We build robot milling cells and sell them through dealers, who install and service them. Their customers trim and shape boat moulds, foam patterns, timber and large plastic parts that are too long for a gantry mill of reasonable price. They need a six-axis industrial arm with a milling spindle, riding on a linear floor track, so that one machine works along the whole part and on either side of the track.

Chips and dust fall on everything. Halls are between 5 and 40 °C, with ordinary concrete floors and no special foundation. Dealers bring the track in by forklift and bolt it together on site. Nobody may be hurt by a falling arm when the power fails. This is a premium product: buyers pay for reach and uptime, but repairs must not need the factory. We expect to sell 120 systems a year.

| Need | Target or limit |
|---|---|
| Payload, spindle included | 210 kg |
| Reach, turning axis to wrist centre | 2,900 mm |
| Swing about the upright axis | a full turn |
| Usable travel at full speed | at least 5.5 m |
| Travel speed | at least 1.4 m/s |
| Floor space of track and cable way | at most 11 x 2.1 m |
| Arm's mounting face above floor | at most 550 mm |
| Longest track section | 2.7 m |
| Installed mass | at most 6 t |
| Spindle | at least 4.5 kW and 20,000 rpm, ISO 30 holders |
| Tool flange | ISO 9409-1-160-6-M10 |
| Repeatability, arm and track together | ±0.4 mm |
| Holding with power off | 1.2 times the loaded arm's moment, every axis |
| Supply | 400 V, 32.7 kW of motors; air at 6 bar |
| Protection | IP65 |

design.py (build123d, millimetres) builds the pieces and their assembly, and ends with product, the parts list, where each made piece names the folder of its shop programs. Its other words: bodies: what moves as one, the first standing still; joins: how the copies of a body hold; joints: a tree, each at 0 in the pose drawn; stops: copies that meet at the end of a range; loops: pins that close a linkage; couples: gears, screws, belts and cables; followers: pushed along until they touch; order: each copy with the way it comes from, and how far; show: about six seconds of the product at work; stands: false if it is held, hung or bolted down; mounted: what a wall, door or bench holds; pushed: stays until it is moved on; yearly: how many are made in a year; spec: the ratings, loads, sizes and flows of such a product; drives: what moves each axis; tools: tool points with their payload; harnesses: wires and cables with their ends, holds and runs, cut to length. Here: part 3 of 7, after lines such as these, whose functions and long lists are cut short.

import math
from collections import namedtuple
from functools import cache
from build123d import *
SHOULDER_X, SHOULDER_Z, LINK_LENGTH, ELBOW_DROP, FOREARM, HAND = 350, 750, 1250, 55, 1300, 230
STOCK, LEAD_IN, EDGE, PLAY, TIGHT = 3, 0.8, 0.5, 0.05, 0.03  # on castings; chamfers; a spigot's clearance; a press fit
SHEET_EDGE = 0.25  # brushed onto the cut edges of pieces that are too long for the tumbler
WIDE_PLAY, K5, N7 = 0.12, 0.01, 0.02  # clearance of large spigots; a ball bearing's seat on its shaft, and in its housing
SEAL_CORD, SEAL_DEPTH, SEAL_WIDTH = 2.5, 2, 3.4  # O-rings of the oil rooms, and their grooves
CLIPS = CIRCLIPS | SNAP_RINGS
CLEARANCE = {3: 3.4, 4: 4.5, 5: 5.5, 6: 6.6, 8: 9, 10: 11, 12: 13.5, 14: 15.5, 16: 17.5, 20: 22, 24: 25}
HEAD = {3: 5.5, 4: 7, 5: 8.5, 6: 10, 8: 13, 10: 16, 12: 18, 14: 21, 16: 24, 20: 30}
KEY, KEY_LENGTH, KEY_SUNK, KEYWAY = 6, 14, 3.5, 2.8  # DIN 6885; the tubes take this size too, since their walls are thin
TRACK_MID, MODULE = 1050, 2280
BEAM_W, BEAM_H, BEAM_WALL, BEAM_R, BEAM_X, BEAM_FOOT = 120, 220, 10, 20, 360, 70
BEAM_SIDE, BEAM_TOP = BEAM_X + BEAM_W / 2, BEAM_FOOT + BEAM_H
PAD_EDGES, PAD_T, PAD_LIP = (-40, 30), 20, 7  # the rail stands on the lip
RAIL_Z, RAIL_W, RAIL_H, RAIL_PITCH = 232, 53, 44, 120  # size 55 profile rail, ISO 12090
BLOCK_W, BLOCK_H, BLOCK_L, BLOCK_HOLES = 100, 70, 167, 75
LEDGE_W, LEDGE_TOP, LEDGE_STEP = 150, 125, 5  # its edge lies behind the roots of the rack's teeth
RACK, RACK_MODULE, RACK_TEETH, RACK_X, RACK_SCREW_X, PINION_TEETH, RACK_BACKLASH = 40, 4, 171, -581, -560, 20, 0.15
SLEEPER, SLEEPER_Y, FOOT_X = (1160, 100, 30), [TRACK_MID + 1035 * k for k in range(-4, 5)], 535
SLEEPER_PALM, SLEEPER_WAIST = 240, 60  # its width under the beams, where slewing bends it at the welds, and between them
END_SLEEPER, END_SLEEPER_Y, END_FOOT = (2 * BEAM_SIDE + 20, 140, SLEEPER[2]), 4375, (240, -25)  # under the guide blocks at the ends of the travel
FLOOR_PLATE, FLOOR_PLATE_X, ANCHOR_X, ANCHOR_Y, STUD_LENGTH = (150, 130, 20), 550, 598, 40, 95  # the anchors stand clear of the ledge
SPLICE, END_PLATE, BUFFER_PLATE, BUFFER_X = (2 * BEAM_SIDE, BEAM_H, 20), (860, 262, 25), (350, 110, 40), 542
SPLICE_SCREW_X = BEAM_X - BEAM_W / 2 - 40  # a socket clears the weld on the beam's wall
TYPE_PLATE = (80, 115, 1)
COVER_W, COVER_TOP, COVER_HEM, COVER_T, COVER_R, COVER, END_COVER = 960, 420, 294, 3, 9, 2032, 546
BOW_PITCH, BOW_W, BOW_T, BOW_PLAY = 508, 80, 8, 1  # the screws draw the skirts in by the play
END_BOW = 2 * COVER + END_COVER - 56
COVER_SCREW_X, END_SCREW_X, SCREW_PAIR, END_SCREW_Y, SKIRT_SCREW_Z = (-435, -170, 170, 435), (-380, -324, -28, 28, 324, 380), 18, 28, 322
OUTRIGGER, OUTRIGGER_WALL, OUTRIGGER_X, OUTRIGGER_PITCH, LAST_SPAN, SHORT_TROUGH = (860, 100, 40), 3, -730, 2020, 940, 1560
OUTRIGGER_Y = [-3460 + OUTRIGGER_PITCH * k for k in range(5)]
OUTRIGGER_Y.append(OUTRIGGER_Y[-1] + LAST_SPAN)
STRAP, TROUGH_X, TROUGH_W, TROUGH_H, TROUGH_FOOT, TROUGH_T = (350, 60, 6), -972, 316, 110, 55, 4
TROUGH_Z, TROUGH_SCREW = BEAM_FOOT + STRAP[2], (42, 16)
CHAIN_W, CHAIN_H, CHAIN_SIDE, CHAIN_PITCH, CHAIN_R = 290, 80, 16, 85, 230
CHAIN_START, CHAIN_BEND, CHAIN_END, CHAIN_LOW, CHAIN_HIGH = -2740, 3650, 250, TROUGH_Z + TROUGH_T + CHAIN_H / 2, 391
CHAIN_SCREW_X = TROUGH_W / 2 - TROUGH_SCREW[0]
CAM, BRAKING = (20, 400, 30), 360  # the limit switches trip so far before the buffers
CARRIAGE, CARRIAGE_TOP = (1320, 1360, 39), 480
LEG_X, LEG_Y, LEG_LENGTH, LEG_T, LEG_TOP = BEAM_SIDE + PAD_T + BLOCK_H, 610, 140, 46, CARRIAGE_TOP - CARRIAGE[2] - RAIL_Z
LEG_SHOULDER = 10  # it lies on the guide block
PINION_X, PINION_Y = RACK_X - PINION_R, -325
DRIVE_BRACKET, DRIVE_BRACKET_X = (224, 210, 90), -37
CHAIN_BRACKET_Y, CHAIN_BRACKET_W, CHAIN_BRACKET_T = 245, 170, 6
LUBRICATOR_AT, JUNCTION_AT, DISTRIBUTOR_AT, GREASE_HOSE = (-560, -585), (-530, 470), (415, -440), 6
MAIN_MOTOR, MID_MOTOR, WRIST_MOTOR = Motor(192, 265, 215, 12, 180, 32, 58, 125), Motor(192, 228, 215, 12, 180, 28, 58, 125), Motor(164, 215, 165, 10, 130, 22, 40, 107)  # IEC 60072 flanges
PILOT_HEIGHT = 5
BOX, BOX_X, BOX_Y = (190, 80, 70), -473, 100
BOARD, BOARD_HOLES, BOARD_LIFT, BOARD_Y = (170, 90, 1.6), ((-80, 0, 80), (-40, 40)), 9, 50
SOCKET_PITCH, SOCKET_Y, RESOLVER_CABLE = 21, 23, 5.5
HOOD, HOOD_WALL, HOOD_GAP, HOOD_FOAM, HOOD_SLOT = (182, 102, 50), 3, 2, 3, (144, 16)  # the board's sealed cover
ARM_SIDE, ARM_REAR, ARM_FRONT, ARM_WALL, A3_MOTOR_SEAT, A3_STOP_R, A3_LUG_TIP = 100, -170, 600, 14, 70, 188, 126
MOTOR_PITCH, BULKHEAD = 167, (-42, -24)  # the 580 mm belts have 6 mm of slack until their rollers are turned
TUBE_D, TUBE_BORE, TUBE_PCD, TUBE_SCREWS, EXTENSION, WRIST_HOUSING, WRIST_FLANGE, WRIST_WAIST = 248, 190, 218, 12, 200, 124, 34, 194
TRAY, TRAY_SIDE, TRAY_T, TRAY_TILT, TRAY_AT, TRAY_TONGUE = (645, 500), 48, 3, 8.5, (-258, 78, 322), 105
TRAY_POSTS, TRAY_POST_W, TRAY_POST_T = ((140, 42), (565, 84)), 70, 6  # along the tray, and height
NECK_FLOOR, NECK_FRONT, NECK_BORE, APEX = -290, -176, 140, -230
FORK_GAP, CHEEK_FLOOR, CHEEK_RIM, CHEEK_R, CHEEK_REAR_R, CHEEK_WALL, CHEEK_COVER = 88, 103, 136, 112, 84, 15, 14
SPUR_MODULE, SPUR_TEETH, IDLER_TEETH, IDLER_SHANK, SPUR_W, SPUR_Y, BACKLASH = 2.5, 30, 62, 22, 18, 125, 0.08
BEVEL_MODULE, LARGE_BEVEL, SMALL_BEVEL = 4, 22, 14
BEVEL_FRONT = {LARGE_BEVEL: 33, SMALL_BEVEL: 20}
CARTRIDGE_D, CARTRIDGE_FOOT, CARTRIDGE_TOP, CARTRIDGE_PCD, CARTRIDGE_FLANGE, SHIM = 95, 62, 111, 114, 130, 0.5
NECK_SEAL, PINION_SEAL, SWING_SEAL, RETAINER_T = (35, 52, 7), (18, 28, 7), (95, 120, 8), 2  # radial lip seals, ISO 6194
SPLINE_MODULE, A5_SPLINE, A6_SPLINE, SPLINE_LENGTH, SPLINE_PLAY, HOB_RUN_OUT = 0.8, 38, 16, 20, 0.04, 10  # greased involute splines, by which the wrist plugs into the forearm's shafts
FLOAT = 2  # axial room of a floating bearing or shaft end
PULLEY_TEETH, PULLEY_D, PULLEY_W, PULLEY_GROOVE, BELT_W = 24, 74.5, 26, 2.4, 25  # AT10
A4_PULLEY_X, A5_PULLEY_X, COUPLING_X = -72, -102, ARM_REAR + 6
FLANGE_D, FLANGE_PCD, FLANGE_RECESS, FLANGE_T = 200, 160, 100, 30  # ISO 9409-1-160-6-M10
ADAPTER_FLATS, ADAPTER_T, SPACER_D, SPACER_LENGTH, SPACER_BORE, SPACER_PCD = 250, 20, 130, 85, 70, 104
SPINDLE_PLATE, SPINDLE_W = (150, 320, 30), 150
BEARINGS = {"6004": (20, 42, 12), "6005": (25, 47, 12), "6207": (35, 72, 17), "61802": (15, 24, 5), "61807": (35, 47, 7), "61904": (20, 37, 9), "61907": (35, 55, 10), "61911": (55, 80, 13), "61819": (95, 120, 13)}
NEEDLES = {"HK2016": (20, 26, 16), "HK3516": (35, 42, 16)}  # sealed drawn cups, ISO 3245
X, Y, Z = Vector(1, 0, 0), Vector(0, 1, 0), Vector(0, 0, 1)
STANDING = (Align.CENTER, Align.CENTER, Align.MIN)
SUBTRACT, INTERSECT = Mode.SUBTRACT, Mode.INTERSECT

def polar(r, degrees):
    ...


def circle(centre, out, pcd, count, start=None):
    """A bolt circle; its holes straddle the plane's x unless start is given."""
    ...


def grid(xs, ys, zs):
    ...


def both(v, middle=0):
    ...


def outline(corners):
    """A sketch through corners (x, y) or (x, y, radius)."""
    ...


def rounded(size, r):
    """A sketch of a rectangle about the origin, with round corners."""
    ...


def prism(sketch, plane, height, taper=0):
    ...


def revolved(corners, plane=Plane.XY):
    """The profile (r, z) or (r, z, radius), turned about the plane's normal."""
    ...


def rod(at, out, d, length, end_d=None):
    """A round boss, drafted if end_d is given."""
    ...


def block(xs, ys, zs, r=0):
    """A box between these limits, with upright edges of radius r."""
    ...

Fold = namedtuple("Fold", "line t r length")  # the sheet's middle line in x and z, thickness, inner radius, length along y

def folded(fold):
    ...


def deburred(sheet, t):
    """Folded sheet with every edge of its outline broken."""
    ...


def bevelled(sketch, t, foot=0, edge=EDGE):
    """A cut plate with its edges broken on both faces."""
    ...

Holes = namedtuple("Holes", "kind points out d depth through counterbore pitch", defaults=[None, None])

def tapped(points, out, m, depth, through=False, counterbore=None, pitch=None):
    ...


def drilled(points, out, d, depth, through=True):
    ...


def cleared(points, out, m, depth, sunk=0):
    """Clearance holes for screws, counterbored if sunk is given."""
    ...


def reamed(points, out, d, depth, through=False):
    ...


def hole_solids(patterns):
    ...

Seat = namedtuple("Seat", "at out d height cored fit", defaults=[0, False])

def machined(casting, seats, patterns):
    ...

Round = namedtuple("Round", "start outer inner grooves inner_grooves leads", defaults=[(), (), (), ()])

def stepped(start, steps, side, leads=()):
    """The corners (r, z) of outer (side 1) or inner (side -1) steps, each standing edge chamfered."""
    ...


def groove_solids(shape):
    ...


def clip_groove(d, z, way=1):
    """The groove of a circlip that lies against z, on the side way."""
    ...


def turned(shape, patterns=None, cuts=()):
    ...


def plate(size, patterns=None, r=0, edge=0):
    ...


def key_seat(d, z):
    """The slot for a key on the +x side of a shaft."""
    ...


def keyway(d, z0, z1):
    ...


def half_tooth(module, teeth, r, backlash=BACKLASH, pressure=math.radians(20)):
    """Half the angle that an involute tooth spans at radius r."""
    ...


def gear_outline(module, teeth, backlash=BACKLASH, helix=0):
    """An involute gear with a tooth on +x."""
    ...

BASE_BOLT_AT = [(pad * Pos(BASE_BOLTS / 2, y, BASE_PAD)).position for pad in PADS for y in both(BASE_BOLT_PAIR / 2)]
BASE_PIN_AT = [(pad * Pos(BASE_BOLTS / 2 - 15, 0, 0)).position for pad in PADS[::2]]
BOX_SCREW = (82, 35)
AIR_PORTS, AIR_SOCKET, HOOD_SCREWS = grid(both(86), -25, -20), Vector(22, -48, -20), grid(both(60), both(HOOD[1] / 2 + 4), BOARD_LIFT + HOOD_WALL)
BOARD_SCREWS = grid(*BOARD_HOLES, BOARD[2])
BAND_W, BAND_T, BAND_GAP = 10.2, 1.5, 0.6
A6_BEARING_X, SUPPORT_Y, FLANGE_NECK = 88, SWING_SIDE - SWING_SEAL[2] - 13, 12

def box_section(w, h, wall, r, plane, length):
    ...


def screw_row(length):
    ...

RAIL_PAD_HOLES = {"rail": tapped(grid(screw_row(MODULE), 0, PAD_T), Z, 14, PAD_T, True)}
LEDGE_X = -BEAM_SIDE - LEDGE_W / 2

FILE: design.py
RACK_BACK = RACK_X + RACK - RACK_MODULE - LEDGE_X
LEDGE_HOLES = {"rack": tapped(grid(RACK_SCREW_X - LEDGE_X, screw_row(MODULE), PAD_T), Z, 10, PAD_T, True)}
SLEEPER_HOLES = {"studs": cleared(grid(both(FOOT_X), 0, SLEEPER[2]), Z, 24, SLEEPER[2]), "earth": tapped(grid(-SLEEPER[0] / 2, 0, SLEEPER[2] / 2), -X, 8, 18)}
END_SLEEPER_HOLES = {"studs": cleared(grid(both(END_FOOT[0]), END_FOOT[1], SLEEPER[2]), Z, 24, SLEEPER[2])}
FLOOR_PLATE_HOLES = {"stud": tapped(grid(FOOT_X - FLOOR_PLATE_X, 0, FLOOR_PLATE[2]), Z, 24, FLOOR_PLATE[2], True),
                     "anchors": cleared(grid(ANCHOR_X - FLOOR_PLATE_X, both(ANCHOR_Y), FLOOR_PLATE[2]), Z, 16, FLOOR_PLATE[2])}
SPLICE_HOLES = {"screws": cleared(grid(both(SPLICE_SCREW_X), (-70, 0, 70), 0), -Z, 20, SPLICE[2]), "dowels": reamed(grid(both(205), 0, 0), -Z, 16, SPLICE[2], True)}
BUFFER_PLATE_X, END_PLATE_Z = 405, BEAM_TOP - 2 - END_PLATE[1] / 2
BUFFER_PLATE_HOLES = {"screws": cleared(grid((-60, -5), both(30), BUFFER_PLATE[2]), Z, 16, BUFFER_PLATE[2], 16), "buffer": tapped(grid(BUFFER_X - BUFFER_PLATE_X, 0, 0), -Z, 16, 22)}
END_PLATE_HOLES = {"buffer plates": tapped([Vector(side * (BUFFER_PLATE_X + p.X), RAIL_Z - END_PLATE_Z + p.Y, END_PLATE[2]) for side in (-1, 1) for p in BUFFER_PLATE_HOLES["screws"].points], Z, 16, END_PLATE[2], True)}
STRAP_HOLES = {"trough": tapped(grid(both(CHAIN_SCREW_X), both(TROUGH_SCREW[1]), STRAP[2]), Z, 6, STRAP[2], True), "spare": drilled(grid(both(50), 0, STRAP[2]), Z, 14, STRAP[2])}
OUTRIGGER_HOLES = {"screw room": drilled(grid(both(CHAIN_SCREW_X, TROUGH_X - OUTRIGGER_X), both(TROUGH_SCREW[1]), OUTRIGGER[2] / 2), Z, 10, OUTRIGGER_WALL),
                   "spare": drilled(grid(both(170, TROUGH_X - OUTRIGGER_X), -38, OUTRIGGER[2] / 2), Z, 7, OUTRIGGER_WALL)}


def make_track_beam():
    return box_section(BEAM_W, BEAM_H, BEAM_WALL, BEAM_R, Plane.XZ, MODULE - 2 * SPLICE[2])


def make_rail_pad():
    with BuildPart() as part:
        add(block(both(MODULE / 2), PAD_EDGES, (0, PAD_T)))
        add(block(both(MODULE / 2), (PAD_EDGES[0], -RAIL_W / 2), (0, PAD_T + PAD_LIP)))
        add(hole_solids(RAIL_PAD_HOLES), mode=SUBTRACT)
    return part.part


def make_rack_ledge():
    with BuildPart() as part:
        add(plate((LEDGE_W, MODULE, PAD_T), LEDGE_HOLES))
        add(block((RACK_BACK, LEDGE_W / 2), both(MODULE / 2), (0, PAD_T + LEDGE_STEP)))
    return part.part


def sleeper_outline():
    quarter = [(SLEEPER[0] / 2, SLEEPER[1] / 2, 3), (FOOT_X, SLEEPER[1] / 2, 20), (BEAM_SIDE + 20, SLEEPER_PALM / 2, 20), (BEAM_SIDE - BEAM_W - 10, SLEEPER_PALM / 2, 20), (200, SLEEPER_WAIST / 2, 60)]
    half = quarter + [(-x, y, r) for x, y, r in quarter[::-1]]
    return outline(half + [(-x, -y, r) for x, y, r in half])


def make_sleeper():
    return machined(bevelled(sleeper_outline(), SLEEPER[2]), {}, SLEEPER_HOLES)


def make_end_sleeper():
    return plate(END_SLEEPER, END_SLEEPER_HOLES, edge=SHEET_EDGE)


def make_floor_plate():
    return plate(FLOOR_PLATE, FLOOR_PLATE_HOLES)


def splice_outline():
    with BuildSketch() as sketch:
        RectangleRounded(*SPLICE[:2], BEAM_R)
        with Locations(*grid(both(90), 0, 0)):
            Circle(70, mode=SUBTRACT)
    return sketch.sketch


def make_splice_plate():
    """A flange across both beams at each end of a module."""
    return machined(bevelled(splice_outline(), SPLICE[2]), {}, SPLICE_HOLES)


def end_plate_outline():
    return rounded(END_PLATE, 8)


def make_beam_end_plate():
    return machined(bevelled(end_plate_outline(), END_PLATE[2]), {}, END_PLATE_HOLES)


def make_buffer_plate():
    return plate(BUFFER_PLATE, BUFFER_PLATE_HOLES, 10, SHEET_EDGE)


def make_type_plate():
    return plate(TYPE_PLATE, r=3)


def make_switch_cam():
    return plate(CAM, edge=SHEET_EDGE)


def make_outrigger():
    with BuildPart() as part:
        add(box_section(OUTRIGGER[1], OUTRIGGER[2], OUTRIGGER_WALL, 2 * OUTRIGGER_WALL, Plane.YZ, OUTRIGGER[0]))
        chamfer(part.edges().filter_by(Plane.YZ), SHEET_EDGE)
    return machined(part.part, {}, OUTRIGGER_HOLES)


def make_trough_strap():
    return plate(STRAP, STRAP_HOLES, 3, SHEET_EDGE)


BOW_X, BOW_TOP = COVER_W / 2 - COVER_T - BOW_PLAY - BOW_T / 2, COVER_TOP - COVER_T
BOW = Fold([(-385, BEAM_TOP + BOW_T / 2), (-BOW_X, BEAM_TOP + BOW_T / 2), (-BOW_X, BOW_TOP - BOW_T / 2), (BOW_X, BOW_TOP - BOW_T / 2), (BOW_X, BEAM_TOP + BOW_T / 2), (385, BEAM_TOP + BOW_T / 2)], BOW_T, 12, BOW_W)
BOW_HOLES = {"top": tapped(grid(COVER_SCREW_X, both(SCREW_PAIR), BOW_TOP), Z, 8, BOW_T, True),
             **{side: tapped(grid(out.X * (BOW_X + BOW_T / 2), both(SCREW_PAIR), SKIRT_SCREW_Z), out, 8, BOW_T, True) for side, out in (("left", -X), ("right", X))}}
END_BOW_HOLES = {"top": tapped(grid(END_SCREW_X, END_SCREW_Y, BOW_TOP), Z, 8, BOW_T, True)}
COVER_LINE = [(x, z) for x, zs in ((-(COVER_W - COVER_T) / 2, (COVER_HEM, COVER_TOP - COVER_T / 2)), ((COVER_W - COVER_T) / 2, (COVER_TOP - COVER_T / 2, COVER_HEM))) for z in zs]
COVER_FOLD = Fold(COVER_LINE, COVER_T, COVER_R, COVER - 1)
END_FOLD = Fold(COVER_LINE, COVER_T, COVER_R, END_COVER - COVER_R - COVER_T - 1)
END_SKIRT = Fold([(END_FOLD.length / 2 - 1, COVER_TOP - COVER_T / 2), (END_FOLD.length / 2 + COVER_R + 2, COVER_TOP - COVER_T / 2), (END_FOLD.length / 2 + COVER_R + 2, COVER_HEM)], COVER_T, COVER_R, COVER_W - 2 * (COVER_R + COVER_T) - 1)
END_SEAM = -END_FOLD.length / 2 - 0.5


def cover_holes(rows, seams):
    return {"top": drilled(grid(COVER_SCREW_X, [*rows, *seams], COVER_TOP), Z, 10, COVER_T),
            **{side: drilled(grid(out.X * COVER_W / 2, seams, SKIRT_SCREW_Z), out, 10, COVER_T) for side, out in (("left", -X), ("right", X))}}


COVER_HOLES = cover_holes([-BOW_PITCH + SCREW_PAIR, -BOW_PITCH - SCREW_PAIR, *both(SCREW_PAIR), *both(SCREW_PAIR, BOW_PITCH)], both(COVER / 2 - SCREW_PAIR))
END_COVER_HOLES = {**cover_holes([], [END_SEAM + SCREW_PAIR]), "end": drilled(grid(END_SCREW_X, END_SEAM + END_BOW - 2 * COVER + END_SCREW_Y, COVER_TOP), Z, 10, COVER_T)}


def make_cover_bow():
    return machined(folded(BOW), {}, BOW_HOLES)


def make_end_bow():
    return machined(folded(BOW), {}, END_BOW_HOLES)


def make_track_cover():
    return machined(deburred(folded(COVER_FOLD), COVER_T), {}, COVER_HOLES)


def make_end_cover():
    with BuildPart() as part:
        add(folded(END_FOLD))
        add(Rot(0, 0, 90) * folded(END_SKIRT))
    return machined(deburred(part.part, COVER_T), {}, END_COVER_HOLES)


def trough_fold(length):
    return Fold([(TROUGH_T / 2, TROUGH_H), (TROUGH_T / 2, TROUGH_T / 2), (TROUGH_FOOT, TROUGH_T / 2)], TROUGH_T, 5, length - 2)


TROUGH_CHAIN_Y = CHAIN_START + 25 - OUTRIGGER_Y[0] - OUTRIGGER_PITCH / 2
TROUGH_HOLES = {"screws": cleared(grid(TROUGH_SCREW[0], both(OUTRIGGER_PITCH / 2 - TROUGH_SCREW[1]), TROUGH_T), Z, 6, TROUGH_T), "chain": cleared(grid(TROUGH_SCREW[0], both(TROUGH_CHAIN_Y), TROUGH_T), Z, 6, TROUGH_T)}
SHORT_TROUGH_HOLES = {name: cleared(grid(TROUGH_SCREW[0], [side * (y - SHORT_TROUGH / 2) for y in (TROUGH_SCREW[1], LAST_SPAN - TROUGH_SCREW[1])], TROUGH_T), Z, 6, TROUGH_T)
                      for name, side in (("left", 1), ("right", -1))}


def make_trough_angle():
    return machined(deburred(folded(trough_fold(OUTRIGGER_PITCH)), TROUGH_T), {}, TROUGH_HOLES)


def make_short_trough_angle():
    return machined(deburred(folded(trough_fold(SHORT_TROUGH)), TROUGH_T), {}, SHORT_TROUGH_HOLES)


# ================================================================ carriage
LEG_W = CARRIAGE[0] / 2 - LEG_X
LEG_OUTLINE = [(0, -52), (LEG_T, -52, 4), (LEG_T, LEG_TOP - 63, 30), (LEG_W, LEG_TOP - 63, 4), (LEG_W, LEG_TOP), (-LEG_SHOULDER, LEG_TOP), (-LEG_SHOULDER, BLOCK_W / 2), (0, BLOCK_W / 2)]
LEG_SCREWS = ((30, 110), both(45))
LEG_HOLES = {"block": cleared(grid(LEG_T, both(BLOCK_HOLES / 2), both(BLOCK_HOLES / 2)), X, 12, LEG_T, 13), "plate": tapped(grid(*LEG_SCREWS, LEG_TOP), Z, 16, 30),
             "switch": tapped(grid(LEG_T / 2, LEG_LENGTH / 2, (-15, 45)), Y, 6, 14)}
LEGS = [Pos(side * LEG_X, y, RAIL_Z) * Rot(0, 0, 90 - 90 * side) for side in (-1, 1) for y in both(LEG_Y)]
GEARBOX_SCREWS, DRIVE_SCREWS = ((-125, 53), both(83)), ((-15, 53), both(40))

DRIVE_BRACKET_HOLES = {"gearbox": cleared(grid([x - DRIVE_BRACKET_X for x in GEARBOX_SCREWS[0]], GEARBOX_SCREWS[1], DRIVE_BRACKET[2]), Z, 12, DRIVE_BRACKET[2], 18),
                       "plate": tapped(grid([x - DRIVE_BRACKET_X for x in DRIVE_SCREWS[0]], DRIVE_SCREWS[1], DRIVE_BRACKET[2]), Z, 16, 32)}
CHAIN_BRACKET_SCREWS, LUBRICATOR_SCREWS, JUNCTION_SCREWS, DISTRIBUTOR_SCREWS = ((-635, -595), both(55)), (both(86), both(80)), (both(112), 0), (0, both(30))
FITTINGS = {"lubricator": (LUBRICATOR_AT, LUBRICATOR_SCREWS), "junction box": (JUNCTION_AT, JUNCTION_SCREWS), "distributor": (DISTRIBUTOR_AT, DISTRIBUTOR_SCREWS)}
CARRIAGE_HOLES = {
    "legs": cleared([(leg * Pos(p)).position + Z * CARRIAGE[2] for leg in LEGS for p in LEG_HOLES["plate"].points], Z, 16, CARRIAGE[2], 17),
    "drive": Holes("drill", grid([PINION_X + x for x in DRIVE_SCREWS[0]], [PINION_Y + y for y in DRIVE_SCREWS[1]], CARRIAGE_TOP), Z, 18.5, CARRIAGE[2], True, (28, 17)),  # play to set the mesh
    "base": tapped([Vector(p.X, p.Y, CARRIAGE_TOP) for p in BASE_BOLT_AT], Z, 24, CARRIAGE[2], True),
    "pins": reamed([p + Z * CARRIAGE_TOP for p in BASE_PIN_AT], Z, 20, 25),
    "earth": tapped(grid(-635, -20, CARRIAGE_TOP), Z, 8, 18),
    "grease lines": drilled(grid(both(497), both(370), CARRIAGE_TOP) + grid(-510, -270, CARRIAGE_TOP), Z, 8, CARRIAGE[2]),
    "chain bracket": tapped(grid(CHAIN_BRACKET_SCREWS[0], [CHAIN_BRACKET_Y + y for y in CHAIN_BRACKET_SCREWS[1]], CARRIAGE_TOP), Z, 10, 18),
    **{name: tapped([p + Vector(*at) for p in grid(*screws, CARRIAGE_TOP)], Z, 8, 16) for name, (at, screws) in FITTINGS.items()}}
CARRIAGE_MOUTHS = [(p, holes.counterbore[0]) for holes in CARRIAGE_HOLES.values() if holes.counterbore for p in holes.points]  # they lie open to the hand, and are chamfered


def carriage_outline():
    with BuildSketch() as sketch:
        RectangleRounded(*CARRIAGE[:2], 8)
        Circle(220, mode=SUBTRACT)
    return sketch.sketch


def make_carriage_plate():
    with BuildPart() as part:
        add(bevelled(carriage_outline(), CARRIAGE[2], CARRIAGE_TOP - CARRIAGE[2]))
        add([rod(p, -Z, d + 2 * EDGE, 2 * EDGE, d - 2 * EDGE) for p, d in CARRIAGE_MOUTHS], mode=SUBTRACT)
    return machined(part.part, {}, CARRIAGE_HOLES)


def make_carriage_leg():
    return machined(prism(outline(LEG_OUTLINE), Plane.XZ.offset(-LEG_LENGTH / 2), LEG_LENGTH), {}, LEG_HOLES)


def make_drive_bracket():
    return plate(DRIVE_BRACKET, DRIVE_BRACKET_HOLES)


CHAIN_SHELF = CHAIN_HIGH - CHAIN_H / 2
CHAIN_BRACKET = Fold([(TROUGH_X - 164, 495), (TROUGH_X - 164, CHAIN_SHELF - 3), (-680, CHAIN_SHELF - 3), (-680, CARRIAGE_TOP + 3), (-575, CARRIAGE_TOP + 3)], CHAIN_BRACKET_T, 8, CHAIN_BRACKET_W)
CHAIN_BRACKET_HOLES = {"screws": cleared(grid(*CHAIN_BRACKET_SCREWS, CARRIAGE_TOP + CHAIN_BRACKET_T), Z, 10, CHAIN_BRACKET_T),
                       "chain": tapped(grid(both(CHAIN_SCREW_X, TROUGH_X), CHAIN_END + 25 - CHAIN_BRACKET_Y, CHAIN_SHELF), Z, 6, CHAIN_BRACKET_T, True)}


def make_chain_bracket():
    return machined(deburred(folded(CHAIN_BRACKET), CHAIN_BRACKET_T), {}, CHAIN_BRACKET_HOLES)


# The connection boxes: z points away from the base, y is up.
BOX_WALL, BOX_ROOM, BOX_CORNER, BOX_WINDOW, WINDOW_CORNER = 8, (146, 66), 12, (112, 35), 4  # window and screws of a size 24B bulkhead housing, EN 175301-801
BOX_BACK, BOX_LID_T, BOX_GASKET, BOX_SQUEEZE, BOX_SLOT = 8, 3, 2, 0.4, (118, 42)  # the sealed back
BOX_LID_SCREWS = (both(84), both(28))
BOX_LID_HOLES = {"screws": cleared(grid(*BOX_LID_SCREWS, 0), -Z, 4, BOX_LID_T)}
BOX_BACK_HOLES = tapped(grid(*BOX_LID_SCREWS, BOX_BACK), -Z, 4, 10)
BOX_FOOT_HOLES = cleared(grid(both(BOX_SCREW[0]), BOX[1] / 2, BOX_SCREW[1]), Y, 6, BOX[1], 10)
MOTOR_BOX_HOLES = {"screws": BOX_FOOT_HOLES, "lid": BOX_BACK_HOLES, "socket": tapped(grid(both(65), both(16), BOX[2]), Z, 4, BOX_WALL, True)}
DATA_BOX_HOLES = {"screws": BOX_FOOT_HOLES, "lid": BOX_BACK_HOLES, "sockets": tapped(grid((-46, 0), 0, BOX[2]), Z, 20, BOX_WALL, True, pitch=1.5), "air": tapped(grid(46, 0, BOX[2]), Z, 16, BOX_WALL, True, pitch=1.5)}


def connection_box(patterns, window=None):
    with BuildPart() as part:
        add(block(both(BOX[0] / 2), both(BOX[1] / 2), (BOX_BACK, BOX[2])))
        add(block(both(BOX_ROOM[0] / 2), both(BOX_ROOM[1] / 2), (0, BOX[2] - BOX_WALL), BOX_CORNER), mode=SUBTRACT)
        if window:
            add(block(both(window[0] / 2), both(window[1] / 2), (0, BOX[2]), WINDOW_CORNER), mode=SUBTRACT)
        add(hole_solids(patterns), mode=SUBTRACT)
    return part.part


def make_motor_connection_box():
    return connection_box(MOTOR_BOX_HOLES, BOX_WINDOW)


def make_data_connection_box():
    return connection_box(DATA_BOX_HOLES)


def box_back_outline(opening, r):
    with BuildSketch() as sketch:
        RectangleRounded(BOX[0] - 1, BOX[1] - 1, 2)
        RectangleRounded(*opening, r, mode=SUBTRACT)
        with Locations(*BOX_LID_HOLES["screws"].points):
            Circle(2.5, mode=SUBTRACT)
    return sketch.sketch


def make_box_lid():
    return prism(box_back_outline(BOX_SLOT, WINDOW_CORNER), Plane.XY, BOX_LID_T)


def make_box_gasket():
    return prism(box_back_outline(BOX_ROOM, BOX_CORNER), Plane.XY, BOX_GASKET)


# ================================================================ wrist drive line: each piece turns about its z
APEX_X = FOREARM + APEX
A4_REDUCER_X = ARM_FRONT + EXTENSION + WRIST_HOUSING
# The three long shafts are each in one piece. They are located at their rear ends, and slide in the wrist's three inputs.
A5_BEARING_X, A5_SHAFT_END, A6_SHAFT_END, NEEDLE_DEPTH, SOCKET_DEPTH = A4_PULLEY_X + 1, 892, 857, 110, SPLINE_LENGTH + FLOAT
NEEDLE_X = (A5_PULLEY_X + NEEDLE_DEPTH - 16, A5_SHAFT_END - NEEDLE_DEPTH)  # so far in, they lift the inner shafts' whirling speed to 4,800 rpm


def spline_d(teeth, height):
    """The diameter that lies so many modules above a spline's pitch circle."""
    return round(SPLINE_MODULE * (teeth + 2 * height), 2)


A4_SHAFT = Round(A4_PULLEY_X - 3, [(55 + K5, BULKHEAD[0] + 13), (58, A4_REDUCER_X - 50 - FLOAT), (55 - PLAY, A4_REDUCER_X - 22)], [(47 + N7, A5_BEARING_X + 7), (43, A4_REDUCER_X - 22)],
                 [clip_groove(55, BULKHEAD[0], -1)], [clip_groove(47, A5_BEARING_X, -1)], [(1, A4_REDUCER_X - 22)])  # the shrunk pulley closes the bearing's bore to size
A5_SHAFT = Round(A5_PULLEY_X, [(35 + K5, A5_BEARING_X + 7), (38, A5_SHAFT_END)],
                 [(26.2, NEEDLE_X[0]), (26, NEEDLE_X[0] + 16), (24, NEEDLE_X[1]), (26, NEEDLE_X[1] + 16), (26.2, A5_SHAFT_END - SOCKET_DEPTH - 4), (spline_d(A5_SPLINE, -0.75), A5_SHAFT_END)],
                 [clip_groove(35, A5_BEARING_X, -1)], [(spline_d(A5_SPLINE, 1.5), A5_SHAFT_END - SOCKET_DEPTH - 4, A5_SHAFT_END - SOCKET_DEPTH)])
A6_SHAFT = Round(ARM_REAR + WRIST_MOTOR.shaft_length + 1, [(20, A6_SHAFT_END)])
A6_SHAFT_HOLES = {"socket": drilled([Z * A6_SHAFT_END], Z, spline_d(A6_SPLINE, -0.75), SOCKET_DEPTH + 6, False)}
A5_KEY_LIFT = 1  # this key sits higher, to spare the tube's wall
A4_KEYS, A5_KEY, A6_KEY = [(55, A4_PULLEY_X + 17), (55, A4_REDUCER_X - 36)], (35 + 2 * A5_KEY_LIFT, A5_PULLEY_X + 13), (20, -117)
COUPLING = Round(COUPLING_X, [(40, A5_PULLEY_X - 3)], [(WRIST_MOTOR.shaft, A6_SHAFT.start), (20 + TIGHT, A5_PULLEY_X - 3)])  # it stays on the A6 motor
COUPLING_HOLES = {"set screw": tapped(grid(20, 0, A6_KEY[1]), X, 6, 7, True)}
A4_PULLEY = Round(0, [(PULLEY_D, PULLEY_W)], [(55 - 2 * TIGHT, PULLEY_W)])  # these two hubs are shrunk onto the ground bearing seats
A5_PULLEY = Round(0, [(PULLEY_D, PULLEY_W)], [(35 - 2 * TIGHT, PULLEY_W)])
MOTOR_PULLEY = Round(COUPLING_X, [(48, A5_PULLEY_X), (PULLEY_D, A4_PULLEY_X + PULLEY_W), (39, BULKHEAD[0]), (35 + K5, BULKHEAD[0] + 10)], [(22, BULKHEAD[0] + 10)])
# Of each bearing only the ring that turns under its load is pressed.
CARTRIDGE = Round(CARTRIDGE_FOOT, [(CARTRIDGE_D - TIGHT, CHEEK_FLOOR + SHIM), (CARTRIDGE_FLANGE, CARTRIDGE_TOP)], [(47, CARTRIDGE_FOOT + 12), (42, CARTRIDGE_TOP - 12), (47, CARTRIDGE_TOP)],
                  [(CARTRIDGE_D - 2 * SEAL_DEPTH, *both(SEAL_WIDTH / 2, CHEEK_FLOOR - 6))], leads=[(1, CARTRIDGE_FOOT)])
SHIM_HOLES = {"cartridge": drilled([Z * SHIM], Z, CARTRIDGE_D + 1, SHIM), "screws": drilled(circle(Z * SHIM, Z, CARTRIDGE_PCD, 4), Z, 7.5, SHIM)}
CARTRIDGE_HOLES = {"screws": drilled(circle(Z * CARTRIDGE_TOP, Z, CARTRIDGE_PCD, 4), Z, 7.5, CARTRIDGE_TOP - CHEEK_FLOOR)}
SPUR_TOP, SPUR_KEY = SPUR_Y + SPUR_W, (20, SPUR_Y + 5)
# It slips onto a bevel shaft at 110 C, and cold onto the A5 reducer's input; the screws of cartridge and reducer pass beside it, and a puller grips behind it.
TRANSFER_GEAR = Round(CARTRIDGE_TOP, [(32, SPUR_Y), (SPUR_MODULE * (SPUR_TEETH + 2), SPUR_TOP)], [(20, SPUR_TOP)])
IDLER_SEAT = (SPUR_Y + 4, SPUR_Y + 16)
IDLER_GEAR = Round(SPUR_Y, [(SPUR_MODULE * (IDLER_TEETH + 2), SPUR_TOP)], [(42 - N7, IDLER_SEAT[1]), (37, SPUR_TOP)], inner_grooves=[clip_groove(42, IDLER_SEAT[0], -1)])
IDLER_PIN = Round(FORK_GAP + 0.5, [(IDLER_SHANK + 2 * TIGHT, CHEEK_FLOOR), (32, CARTRIDGE_TOP), (25, IDLER_SEAT[0]), (20 - K5, IDLER_SEAT[1] + 3.5)], grooves=[clip_groove(20, IDLER_SEAT[1])])
CROSS_SHANK = [(31, CARTRIDGE_FOOT), (25 + K5, CARTRIDGE_TOP), (20 + K5, SPUR_TOP + 3.5)]
BEVEL_HUB = {LARGE_BEVEL: 76, SMALL_BEVEL: 44}
# The pinions are cut on their own shafts, whose hard, ground skins carry the seals and needles. A6's runs inside A5's, which is warmed to take its bearing.
A5_TAIL, A6_TAIL, PINION_SEAL_Z = 196, 229, 61
A5_NECK, A6_NECK = (tail - SPLINE_LENGTH - HOB_RUN_OUT for tail in (A5_TAIL, A6_TAIL))
A5_PINION = Round(BEVEL_FRONT[LARGE_BEVEL], [(50, 57), (41, 60), (35 + K5, 71), (35 - K5, A5_NECK), (spline_d(A5_SPLINE, 1), A5_TAIL)],
                  [(48, 43), (37 - N7, 52), (PINION_SEAL[1], PINION_SEAL_Z), (21, A5_TAIL - 5.5), (24, A5_TAIL)],
                  [clip_groove(35, 70), (spline_d(A5_SPLINE, -1.375), A5_NECK, A5_NECK + HOB_RUN_OUT)], leads=[(1, A5_NECK)])
A6_PINION = Round(BEVEL_FRONT[SMALL_BEVEL], [(25, 43), (20 + K5, 52), (PINION_SEAL[0], A5_TAIL - 5), (15 + K5, A6_NECK), (spline_d(A6_SPLINE, 1), A6_TAIL)],
                  grooves=[clip_groove(15, A5_TAIL), (spline_d(A6_SPLINE, -1.375), A6_NECK, A6_NECK + HOB_RUN_OUT)], leads=[(1, A5_TAIL - 5)])
HAND_PINION = Round(BEVEL_FRONT[SMALL_BEVEL], [(42, A6_BEARING_X), (35 + K5, A6_BEARING_X + 16.5), (22 - K5, A6_BEARING_X + 47)])  # its bearing holds it; the reducer slides onto the keyed tail
HAND_KEY = (22, A6_BEARING_X + 33)
A5_CROSS, A6_CROSS = (Round(BEVEL_FRONT[teeth], CROSS_SHANK, grooves=[clip_groove(20, SPUR_TOP)]) for teeth in (LARGE_BEVEL, SMALL_BEVEL))


def make_a4_drive_shaft():
    return turned(A4_SHAFT, cuts=[key_seat(*key) for key in A4_KEYS])


def socket_corners(teeth):
    """The section of the broach for a spline's socket."""
    flank = [(r, math.degrees(half_tooth(SPLINE_MODULE, teeth, r, -SPLINE_PLAY))) for r in (spline_d(teeth, height) / 2 for height in (-0.9, -0.45, 0, 0.6, 1.2))]
    return [polar(r, 360 * k / teeth + side * a) for k in range(teeth) for side in (-1, 1) for r, a in flank[::-side]]


def spline_socket(teeth, mouth):
    return prism(outline(socket_corners(teeth)), Plane.XY.offset(mouth - SOCKET_DEPTH), SOCKET_DEPTH)


def spline_gaps(teeth, tail):
    with BuildSketch() as gaps:
        Circle(spline_d(teeth, 2) / 2)
        add(gear_outline(SPLINE_MODULE, teeth, SPLINE_PLAY), mode=SUBTRACT)
    return prism(gaps.sketch, Plane.XY.offset(tail - SPLINE_LENGTH - 1), SPLINE_LENGTH + 2)


def make_a5_drive_shaft():
    return turned(A5_SHAFT, cuts=[key_seat(*A5_KEY), spline_socket(A5_SPLINE, A5_SHAFT_END)])


def make_a6_drive_shaft():
    with BuildPart() as part:
        add(turned(A6_SHAFT, A6_SHAFT_HOLES, [key_seat(*A6_KEY)]))
        add(spline_socket(A6_SPLINE, A6_SHAFT_END), mode=SUBTRACT)
    return part.part


def make_shaft_coupling():
    return turned(COUPLING, COUPLING_HOLES, [keyway(COUPLING.inner[0][0], COUPLING.start, 0)])


def pulley_corners():
    """The section of AT10 pulley bar."""
    r, root = PULLEY_D / 2, PULLEY_D / 2 - PULLEY_GROOVE
    groove = [(r, -3.7), (root, -2.5), (root, 2.5), (r, 3.7)]
    return [polar(radius, 360 * (k + 0.5) / PULLEY_TEETH + math.degrees(along / radius)) for k in range(PULLEY_TEETH) for radius, along in groove]


def uncut(shape, tips, more):
    """The Round, with more on the diameter that carries teeth."""
    return shape._replace(outer=[(d + more * (d == tips), z) for d, z in shape.outer])


def pulley(shape, key_lift=0):
    with BuildPart() as part:
        add(turned(uncut(shape, PULLEY_D, 1.2), cuts=[keyway(shape.inner[0][0] + 2 * key_lift, -200, 200)]))
        add(prism(outline(pulley_corners()), Plane.XY.offset(-200), 400), mode=INTERSECT)
    return part.part


def make_a4_shaft_pulley():
    return pulley(A4_PULLEY)


def make_a5_shaft_pulley():
    return pulley(A5_PULLEY, A5_KEY_LIFT)


def make_motor_pulley():
    return pulley(MOTOR_PULLEY)


ROLLER_SPACER = Round(0, [(30, A4_PULLEY_X - A5_PULLEY_X)], [(11, A4_PULLEY_X - A5_PULLEY_X)])


def make_roller_spacer():
    return turned(ROLLER_SPACER)


ROLLER_FLATS, SLEEVE_FLATS, SLEEVE_SOCKET = 17, 24, (17.2, 10)
SLEEVE_LENGTH = A4_PULLEY_X - A5_PULLEY_X + SLEEVE_SOCKET[1]
SLEEVE_HOLES = {"bolt": Holes("drill", grid(0, 0, 0), -Z, CLEARANCE[8], SLEEVE_LENGTH, True, (ROLLER_FLATS, SLEEVE_SOCKET[1]))}


def make_roller_sleeve():
    """It brings the front roller's hexagon back to the hatch."""
    with BuildPart() as part:
        add(hexagon(SLEEVE_FLATS, 0, SLEEVE_LENGTH))
        add(hole_solids(SLEEVE_HOLES), mode=SUBTRACT)
        add(hexagon(SLEEVE_SOCKET[0], 0, SLEEVE_SOCKET[1]), mode=SUBTRACT)
    return part.part


def make_bearing_cartridge():
    return turned(CARTRIDGE, CARTRIDGE_HOLES)


def make_cartridge_shim():
    """Its thickness is chosen at assembly, and sets the bevel pair's backlash."""
    return machined(rod((0, 0, 0), Z, CARTRIDGE_FLANGE, SHIM), {}, SHIM_HOLES)


def spur_gear(teeth, shape, cuts=()):
    with BuildPart() as part:
        add(turned(uncut(shape, shape.outer[-1][0], PLAY), cuts=cuts))
        add(prism(gear_outline(SPUR_MODULE, teeth), Plane.XY, 200), mode=INTERSECT)
    return part.part


def make_transfer_gear():
    return spur_gear(SPUR_TEETH, TRANSFER_GEAR, [keyway(20, 0, 200)])


def make_idler_gear():
    return spur_gear(IDLER_TEETH, IDLER_GEAR)


def make_idler_pin():
    return turned(IDLER_PIN)


def bevel_blank(teeth, shape):
    """The outer corners (r, z) of a mitre gear whose cones meet at the origin."""
    pitch_r, tip = BEVEL_MODULE * teeth / 2, BEVEL_MODULE * math.sqrt(0.5)
    back = 2 * pitch_r - BEVEL_HUB[teeth] / 2
    return [(shape.start * (pitch_r + tip) / (pitch_r - tip), shape.start), (pitch_r + tip, pitch_r - tip), (BEVEL_HUB[teeth] / 2, back), (shape.outer[0][0] / 2, back), *stepped(back, shape.outer, 1)[2:]]


def bevel_gap(teeth):
    """One flank of the tooth gap on +x, at the heel, from its rounded root outward: the involute of the back cone."""
    pitch_r, virtual = BEVEL_MODULE * teeth / 2, teeth * math.sqrt(2)
    flank = []
    for height, width in ((-1.3, 0.2), (-1.23, 0.62), (-1.1, 0.88), (-0.9, 1), (-0.55, 1), (-0.15, 1), (0.25, 1), (0.65, 1), (1.3, 1)):
        r = BEVEL_MODULE * (virtual / 2 + height)
        angle = width * (math.pi / virtual - half_tooth(BEVEL_MODULE, virtual, r))
        rise = (r * math.cos(angle) - BEVEL_MODULE * virtual / 2) * math.sqrt(0.5)
        flank.append(Vector(pitch_r + rise, r * math.sin(angle), pitch_r - rise))
    return flank


def bevel_gear(teeth, shape, phase, cut):
    flank = bevel_gap(teeth)
    section = [*flank, *(Vector(p.X, -p.Y, p.Z) for p in flank[::-1])]
    gap = Solid.make_loft([Wire.make_polygon([p * f for p in section]) for f in (0.5, 1.2)], True)
    with BuildPart() as part:
        add(revolved(bevel_blank(teeth, shape) + stepped(shape.start, shape.inner or [(0, shape.outer[-1][1])], -1)[::-1]))
        add([Rot(0, 0, 360 * (k + phase) / teeth) * gap for k in range(teeth)], mode=SUBTRACT)
        for feature in [*groove_solids(shape), cut]:
            add(feature, mode=SUBTRACT)
    return part.part


def make_a5_bevel_pinion():
    return bevel_gear(LARGE_BEVEL, uncut(A5_PINION, spline_d(A5_SPLINE, 1), PLAY), 0.5, spline_gaps(A5_SPLINE, A5_TAIL))


def make_a6_bevel_pinion():
    return bevel_gear(SMALL_BEVEL, uncut(A6_PINION, spline_d(A6_SPLINE, 1), PLAY), 0.5, spline_gaps(A6_SPLINE, A6_TAIL))


def make_hand_bevel_pinion():
    return bevel_gear(SMALL_BEVEL, HAND_PINION, 0.5, key_seat(*HAND_KEY))


def make_a5_bevel_shaft():
    return bevel_gear(LARGE_BEVEL, A5_CROSS, 0, key_seat(*SPUR_KEY))


def make_a6_bevel_shaft():
    return bevel_gear(SMALL_BEVEL, A6_CROSS, 0, key_seat(*SPUR_KEY))


# ================================================================ spindle mount, elbow tray, converter board
ADAPTER_OUTLINE = [(*polar(ADAPTER_FLATS / 2 / math.cos(math.pi / 8), 22.5 + 45 * k), 5) for k in range(8)]
ADAPTER_HOLES = {"screws": cleared(circle(Z * ADAPTER_T, Z, FLANGE_PCD, 6, 0), Z, 10, ADAPTER_T, 9), "pin": reamed(grid(0, FLANGE_PCD / 2, 0), -Z, 10, 11),
                 "spacer": tapped(circle(Z * ADAPTER_T, Z, SPACER_PCD, 6), Z, 12, ADAPTER_T, True), "spacer pin": reamed(grid(SPACER_PCD / 2, 0, ADAPTER_T), Z, 8, 10)}
ADAPTER_SEATS = {"centre bore": Seat((0, 0, 0), Z, SPACER_BORE + 10, ADAPTER_T, fit=True)}
CENTRING_RING = Round(-7, [(FLANGE_RECESS - PLAY, 0), (SPACER_BORE + 10 + 2 * TIGHT, 8)], [(SPACER_BORE, 8)])
SPINDLE_SPACER = Round(-ADAPTER_T / 2, [(SPACER_BORE + 10 - PLAY, 0), (SPACER_D, SPACER_LENGTH), (SPACER_BORE + 10 - PLAY, SPACER_LENGTH + PILOT_HEIGHT)], [(SPACER_BORE, SPACER_LENGTH + PILOT_HEIGHT)])
SPACER_HOLES = {"screws": cleared(circle(Z * SPACER_LENGTH, Z, SPACER_PCD, 6), Z, 12, SPACER_LENGTH),
                "adapter pin": reamed(grid(SPACER_PCD / 2, 0, 0), -Z, 8, 11), "plate pin": reamed(grid(SPACER_PCD / 2, 0, SPACER_LENGTH), Z, 8, 10)}
SPINDLE_SCREWS = (both(55), both(135))
SPINDLE_PLATE_SEATS = {"pilot": Seat((0, 0, PILOT_HEIGHT + 1), -Z, SPACER_BORE + 10, PILOT_HEIGHT + 1, fit=True)}
SPINDLE_PLATE_HOLES = {"spacer": cleared(circle(Z * SPINDLE_PLATE[2], Z, SPACER_PCD, 6), Z, 12, SPINDLE_PLATE[2], 13), "spindle": cleared(grid(*SPINDLE_SCREWS, 0), -Z, 10, SPINDLE_PLATE[2]),
                       "spacer pin": reamed(grid(SPACER_PCD / 2, 0, 0), -Z, 8, 11), "spindle pins": reamed(grid(0, SPINDLE_SCREWS[1], SPINDLE_PLATE[2]), Z, 8, 10),
                       "clamp": tapped(grid(SPINDLE_PLATE[0] / 2, 120, SPINDLE_PLATE[2] / 2), X, 12, 21)}


def make_tool_adapter():
    return machined(prism(outline(ADAPTER_OUTLINE), Plane.XY, ADAPTER_T), ADAPTER_SEATS, ADAPTER_HOLES)


def make_centring_ring():
    return turned(CENTRING_RING)


def make_spindle_spacer():
    return turned(SPINDLE_SPACER, SPACER_HOLES)


def make_spindle_plate():
    return machined(plate(SPINDLE_PLATE, edge=SHEET_EDGE), SPINDLE_PLATE_SEATS, SPINDLE_PLATE_HOLES)


def post_top(height):
    return 35 + round(height * math.tan(math.radians(30)))


def post_fold(height):
    half = [(35, TRAY_POST_T / 2), (post_top(height), height - TRAY_POST_T / 2), (post_top(height) + 45, height - TRAY_POST_T / 2)]
    return Fold([(-x, z) for x, z in half[::-1]] + half, TRAY_POST_T, 6, TRAY_POST_W)


def post_holes(height):
    return {"foot": cleared(grid(0, both(20), TRAY_POST_T), Z, 8, TRAY_POST_T), "tray": tapped(grid(both(post_top(height) + 28), 0, height), Z, 6, TRAY_POST_T, True)}


REAR_POST_HOLES, FRONT_POST_HOLES = (post_holes(height) for _, height in TRAY_POSTS)
TRAY_FOLD = Fold([(x, z) for x, zs in ((-TRAY[1] / 2, (TRAY_SIDE, TRAY_T / 2)), (TRAY[1] / 2, (TRAY_T / 2, TRAY_SIDE))) for z in zs], TRAY_T, 4, TRAY[0])
VALVES_AT, TRAY_TONGUE_X = (-100, -215), (-235, 150)
LOOP_CLAMP, LOOP_GUIDE, LOOP_CENTRE, LOOP_R = Vector(125, 295, TRAY_T), Vector(-175, 295, TRAY_T), (-13, -208), 200  # the dress conduit's spare loop
TRAY_HOLES = {"posts": cleared([p for x, height in TRAY_POSTS for p in grid(both(post_top(height) + 28, TRAY_AT[1]), x - TRAY[0] / 2, TRAY_T)], Z, 6, TRAY_T),
              "clamps": cleared([LOOP_CLAMP, LOOP_GUIDE], Z, 12, TRAY_T), "valves": cleared(grid(VALVES_AT[0], both(50, VALVES_AT[1]), TRAY_T), Z, 6, TRAY_T)}


def make_rear_tray_post():
    return machined(folded(post_fold(TRAY_POSTS[0][1])), {}, REAR_POST_HOLES)


def make_front_tray_post():
    return machined(folded(post_fold(TRAY_POSTS[1][1])), {}, FRONT_POST_HOLES)


def tray_tongue():
    rear, (left, right) = -TRAY[0] / 2, TRAY_TONGUE_X
    with BuildSketch() as sketch:
        with BuildLine():
            ThreePointArc((left, rear), ((left + right) / 2, rear - TRAY_TONGUE), (right, rear))
            Line((right, rear), (left, rear))
        make_face()
    return sketch.sketch


def make_elbow_tray():
    with BuildPart() as part:
        add(folded(TRAY_FOLD))
        extrude(tray_tongue(), TRAY_T)
    return machined(deburred(part.part, TRAY_T), {}, TRAY_HOLES)


def make_resolver_board():
    return plate(BOARD, {"screws": drilled(BOARD_SCREWS, Z, 3.2, BOARD[2])})


ENTRY_Y = -SOCKET_Y - 1.5
ENTRY_AT = grid([SOCKET_PITCH * k for k in range(-3, 4)], ENTRY_Y, HOOD[2])


def make_board_cover():
    length, width, top = HOOD
    with BuildPart() as part:
        add(block(both(length / 2), both(width / 2), (HOOD_GAP, top), 4 + HOOD_WALL))
        fillet(part.edges().group_by(Axis.Z)[-1], HOOD_WALL)
        add([block(both(7, p.X), both(5, p.Y - math.copysign(1, p.Y)), (BOARD_LIFT, p.Z), 2) for p in HOOD_SCREWS])
        add(block(both(length / 2 - HOOD_WALL), both(width / 2 - HOOD_WALL), (0, top - HOOD_WALL), 4), mode=SUBTRACT)
        add(block(both(HOOD_SLOT[0] / 2), both(HOOD_SLOT[1] / 2, ENTRY_Y), (0, top), 4), mode=SUBTRACT)
        add(hole_solids({"screws": cleared(HOOD_SCREWS, Z, 3, HOOD_WALL)}), mode=SUBTRACT)
    return part.part


def board_gasket_outline():
    with BuildSketch() as sketch:
        RectangleRounded(HOOD[0] + 2, HOOD[1] + 2, 5 + HOOD_WALL)
        RectangleRounded(HOOD[0] - 2 * HOOD_WALL - 2, HOOD[1] - 2 * HOOD_WALL - 2, 3, mode=SUBTRACT)
    return sketch.sketch


def make_board_gasket():
    return prism(board_gasket_outline(), Plane.XY, HOOD_FOAM)


# ================================================================ bought parts
def hexagon(flats, z0, z1):
    return prism(outline([polar(flats / math.sqrt(3), 60 * k) for k in range(6)]), Plane.XY.offset(z0), z1 - z0)


def shank(m, length):
    return [(0, -length), (m / 2 - 0.6, -length), (m / 2, 0.6 - length), (m / 2, 0)]


@cache
def cap_screw(m, length):
    with BuildPart() as part:
        add(revolved([*shank(m, length), (HEAD[m] / 2, 0), (HEAD[m] / 2, m), (0, m)]))
        add(hexagon(0.8 * m, 0.45 * m, m), mode=SUBTRACT)
    return part.part


@cache
def button_screw(m, length):
    with BuildPart() as part:
        add(revolved([*shank(m, length), (0.875 * m, 0), (0.875 * m, 0.1 * m), (0.65 * m, 0.38 * m), (0.38 * m, 0.55 * m), (0, 0.55 * m)]))
        add(hexagon(0.62 * m, 0.2 * m, m), mode=SUBTRACT)
    return part.part


def hex_bolt(m, length, flats, head):
    with BuildPart() as part:
        add(revolved([*shank(m, length), (0, 0)]))
        add(hexagon(flats, 0, head))
    return part.part


def nut(m, flats, height):
    with BuildPart() as part:
        add(hexagon(flats, 0, height))
        Cylinder(m / 2, height, align=STANDING, mode=SUBTRACT)
    return part.part


def lock_nut(m, flats, height, collar):
    with BuildPart() as part:
        add(nut(m, flats, height))
        add(revolved([(m / 2, height), (0.47 * flats, height), (0.4 * flats, height + collar), (m / 2, height + collar)]))
    return part.part


def plain_ring(outside, bore, height):
    return revolved([(bore / 2, 0), (outside / 2, 0), (outside / 2, height), (bore / 2, height)])


def stud(m, length):
    return revolved([*shank(m, length), (0, 0)])


def dowel(d, length):
    return revolved([(0, 0), (0.4 * d, 0), (d / 2, d / 10), (d / 2, length - d / 10), (0.4 * d, length), (0, length)])


def diamond_pin(d, length):
    """A dowel whose lower half is pressed in, and whose upper half bears only across y, on two lands a fifth of its diameter wide."""
    with BuildPart() as part:
        add(dowel(d, length))
        add(rod(Z * d / 10, Z, d + 2 * TIGHT, length / 2 - d / 10))
        add([prism(outline([(s * d / 10, d / 2), (s * 0.35 * d, 0), (s * d / 10, -d / 2), (s * d, -d / 2), (s * d, d / 2)][::s]), Plane.XY.offset(length / 2), length) for s in (-1, 1)], mode=SUBTRACT)
    return part.part


def o_ring(bore, cord):
    with BuildPart() as part:
        Torus((bore + cord) / 2, cord / 2)
    return part.part


def parallel_key():
    with BuildPart() as part:
        with BuildSketch():
            SlotOverall(KEY_LENGTH, KEY)
        extrude(amount=KEY)
    return part.part


def studded(m, length, top):
    """A unit that screws in by its own stud; top is its profile above the seat."""
    return revolved([*shank(m, length), *top])


def buffer(d, length, thread):
    return studded(16, thread, [(d / 2, 0), (d / 2, length, 5), (0, length)])


def oil_plug():
    with BuildPart() as part:
        add(studded(12, 10, [(9, 0), (9, 4), (0, 4)]))
        add(hexagon(6, -2, 4), mode=SUBTRACT)
    return part.part


def taper_plug():
    with BuildPart() as part:
        add(stud(10, 10))
        add(hexagon(5, -4, 0), mode=SUBTRACT)
    return part.part


def grease_nipple():
    with BuildPart() as part:
        add(studded(12, 12, [(2.4, 0), (2.4, 7.5), (3.25, 9), (2.2, 11.5), (0, 11.5)]))
        add(hexagon(14, 0, 4))
    return part.part


def gauge_cartridge(length):
    """The probe that is screwed on in place of its cap pushes its pin out, into the notch."""
    with BuildPart() as part:
        add(studded(8, 22, [(6.5, 0), (6.5, 14, 2), (0, 14)]))
        add(revolved([(0, -length), (3, 2 - length), (3, 0), (0, 0)]))
    return part.part


def circlip(d):
    # It tapers toward its gap; the lugs are left off
    root, t, width = CLIPS[d]
    outside, bore = sorted(((root, 0), (root + 1.6 * width, -0.2 * width)), reverse=True)
    with BuildPart() as part:
        add(rod(X * outside[1], Z, outside[0], t))
        add([rod(X * bore[1], Z, bore[0], t), block((0, d), both(d / 12), (0, t))], mode=SUBTRACT)
    return part.part


def lip_seal(bore, outside, width, side=-1):
    """A U-ring that opens toward +z, with its sliding lip on the inside (-1) or outside (1)."""
    (heel, lip), w = (bore / 2, outside / 2)[::side], (outside - bore) / 2 * side
    return revolved([(heel, 0), (lip - 0.3 * side, 0), (lip + 0.2 * side, 0.8 * width), (lip - 0.25 * w, 0.9 * width), (heel + 0.5 * w, 0.4 * width), (heel + 0.25 * w, width), (heel, width)])


def groove_seal(groove, d):
    """A piston's ring is drawn at its free bore, which is stretched 2.5 onto the groove's root."""
    root, z0, z1 = groove
    width = z1 - z0 - 0.4
    return lip_seal(root - 2.5, d, width, 1) if d > root else lip_seal(d, root, width)

def guide_band(root, side):
    return plain_ring(*sorted((root, root + side * (2 * BAND_T - 0.04 * (side > 0))), reverse=True), BAND_W - 0.2)


def breather_filter():
    return studded(12, 10, [(8.5, 0), (8.5, 3), (6, 3), (5, 7), (0, 7)])


SWITCH_LENGTH, GAS_COUPLING = 74, 16
GAS_COUPLING_THREADS = {"switch": tapped([Z * GAS_COUPLING], Z, 12, 12, pitch=1.5)}


def gas_coupling():
    """Its check valve shuts when the switch is taken off, so the switch alone is exchanged under gas. The counterbalance is emptied before its eye pin is drawn, and filled in place."""
    with BuildPart() as part:
        add([stud(12, 10), hexagon(19, 0, GAS_COUPLING)])
        add(rod(Z * GAS_COUPLING, -Z, 12, GAS_COUPLING_THREADS["switch"].depth), mode=SUBTRACT)
    return part.part


def pressure_switch():
    with BuildPart() as part:
        add(studded(12, 10, [(11, 0), (11, 14), (17, 14), (17, SWITCH_LENGTH - 22), (6, SWITCH_LENGTH - 22), (6, SWITCH_LENGTH), (0, SWITCH_LENGTH)]))
        add(hexagon(27, SWITCH_LENGTH - 22, SWITCH_LENGTH - 12))
    return part.part


def gas_valve():
    return studded(12, 14, [(10, 0), (10, 6), (5, 6), (5, 13), (0, 13)])


@cache
def bearing_ring(size, outer):
    # The rings meet on the inner raceway; the balls are drawn as a rib of the outer ring, and the seals are left off
    d, outside, w = BEARINGS[size]
    race = d / 2 + 0.16 * (outside - d) + 0.03 * outer
    r, lead = (outside / 2, -0.3) if outer else (d / 2, 0.3)
    return revolved([(race, 0), (race, w / 4), (race - 0.6, w / 2), (race, 3 * w / 4), (race, w), (r + lead, w), (r, w - 0.3), (r, 0.3), (r + lead, 0)])


def needle_bearing(size):
    # Cup, needles and seals are drawn as one ring, with the bore that it has once pressed in
    d, outside, w = NEEDLES[size]
    return turned(Round(0, [(outside + TIGHT, w)], [(d + TIGHT, w)]))


def motor_sockets(motor):
    """The mouths of the power and the resolver socket."""
    return [Vector(0, motor.flange / 2 + 6, back - motor.length) for back in (100, 36)]
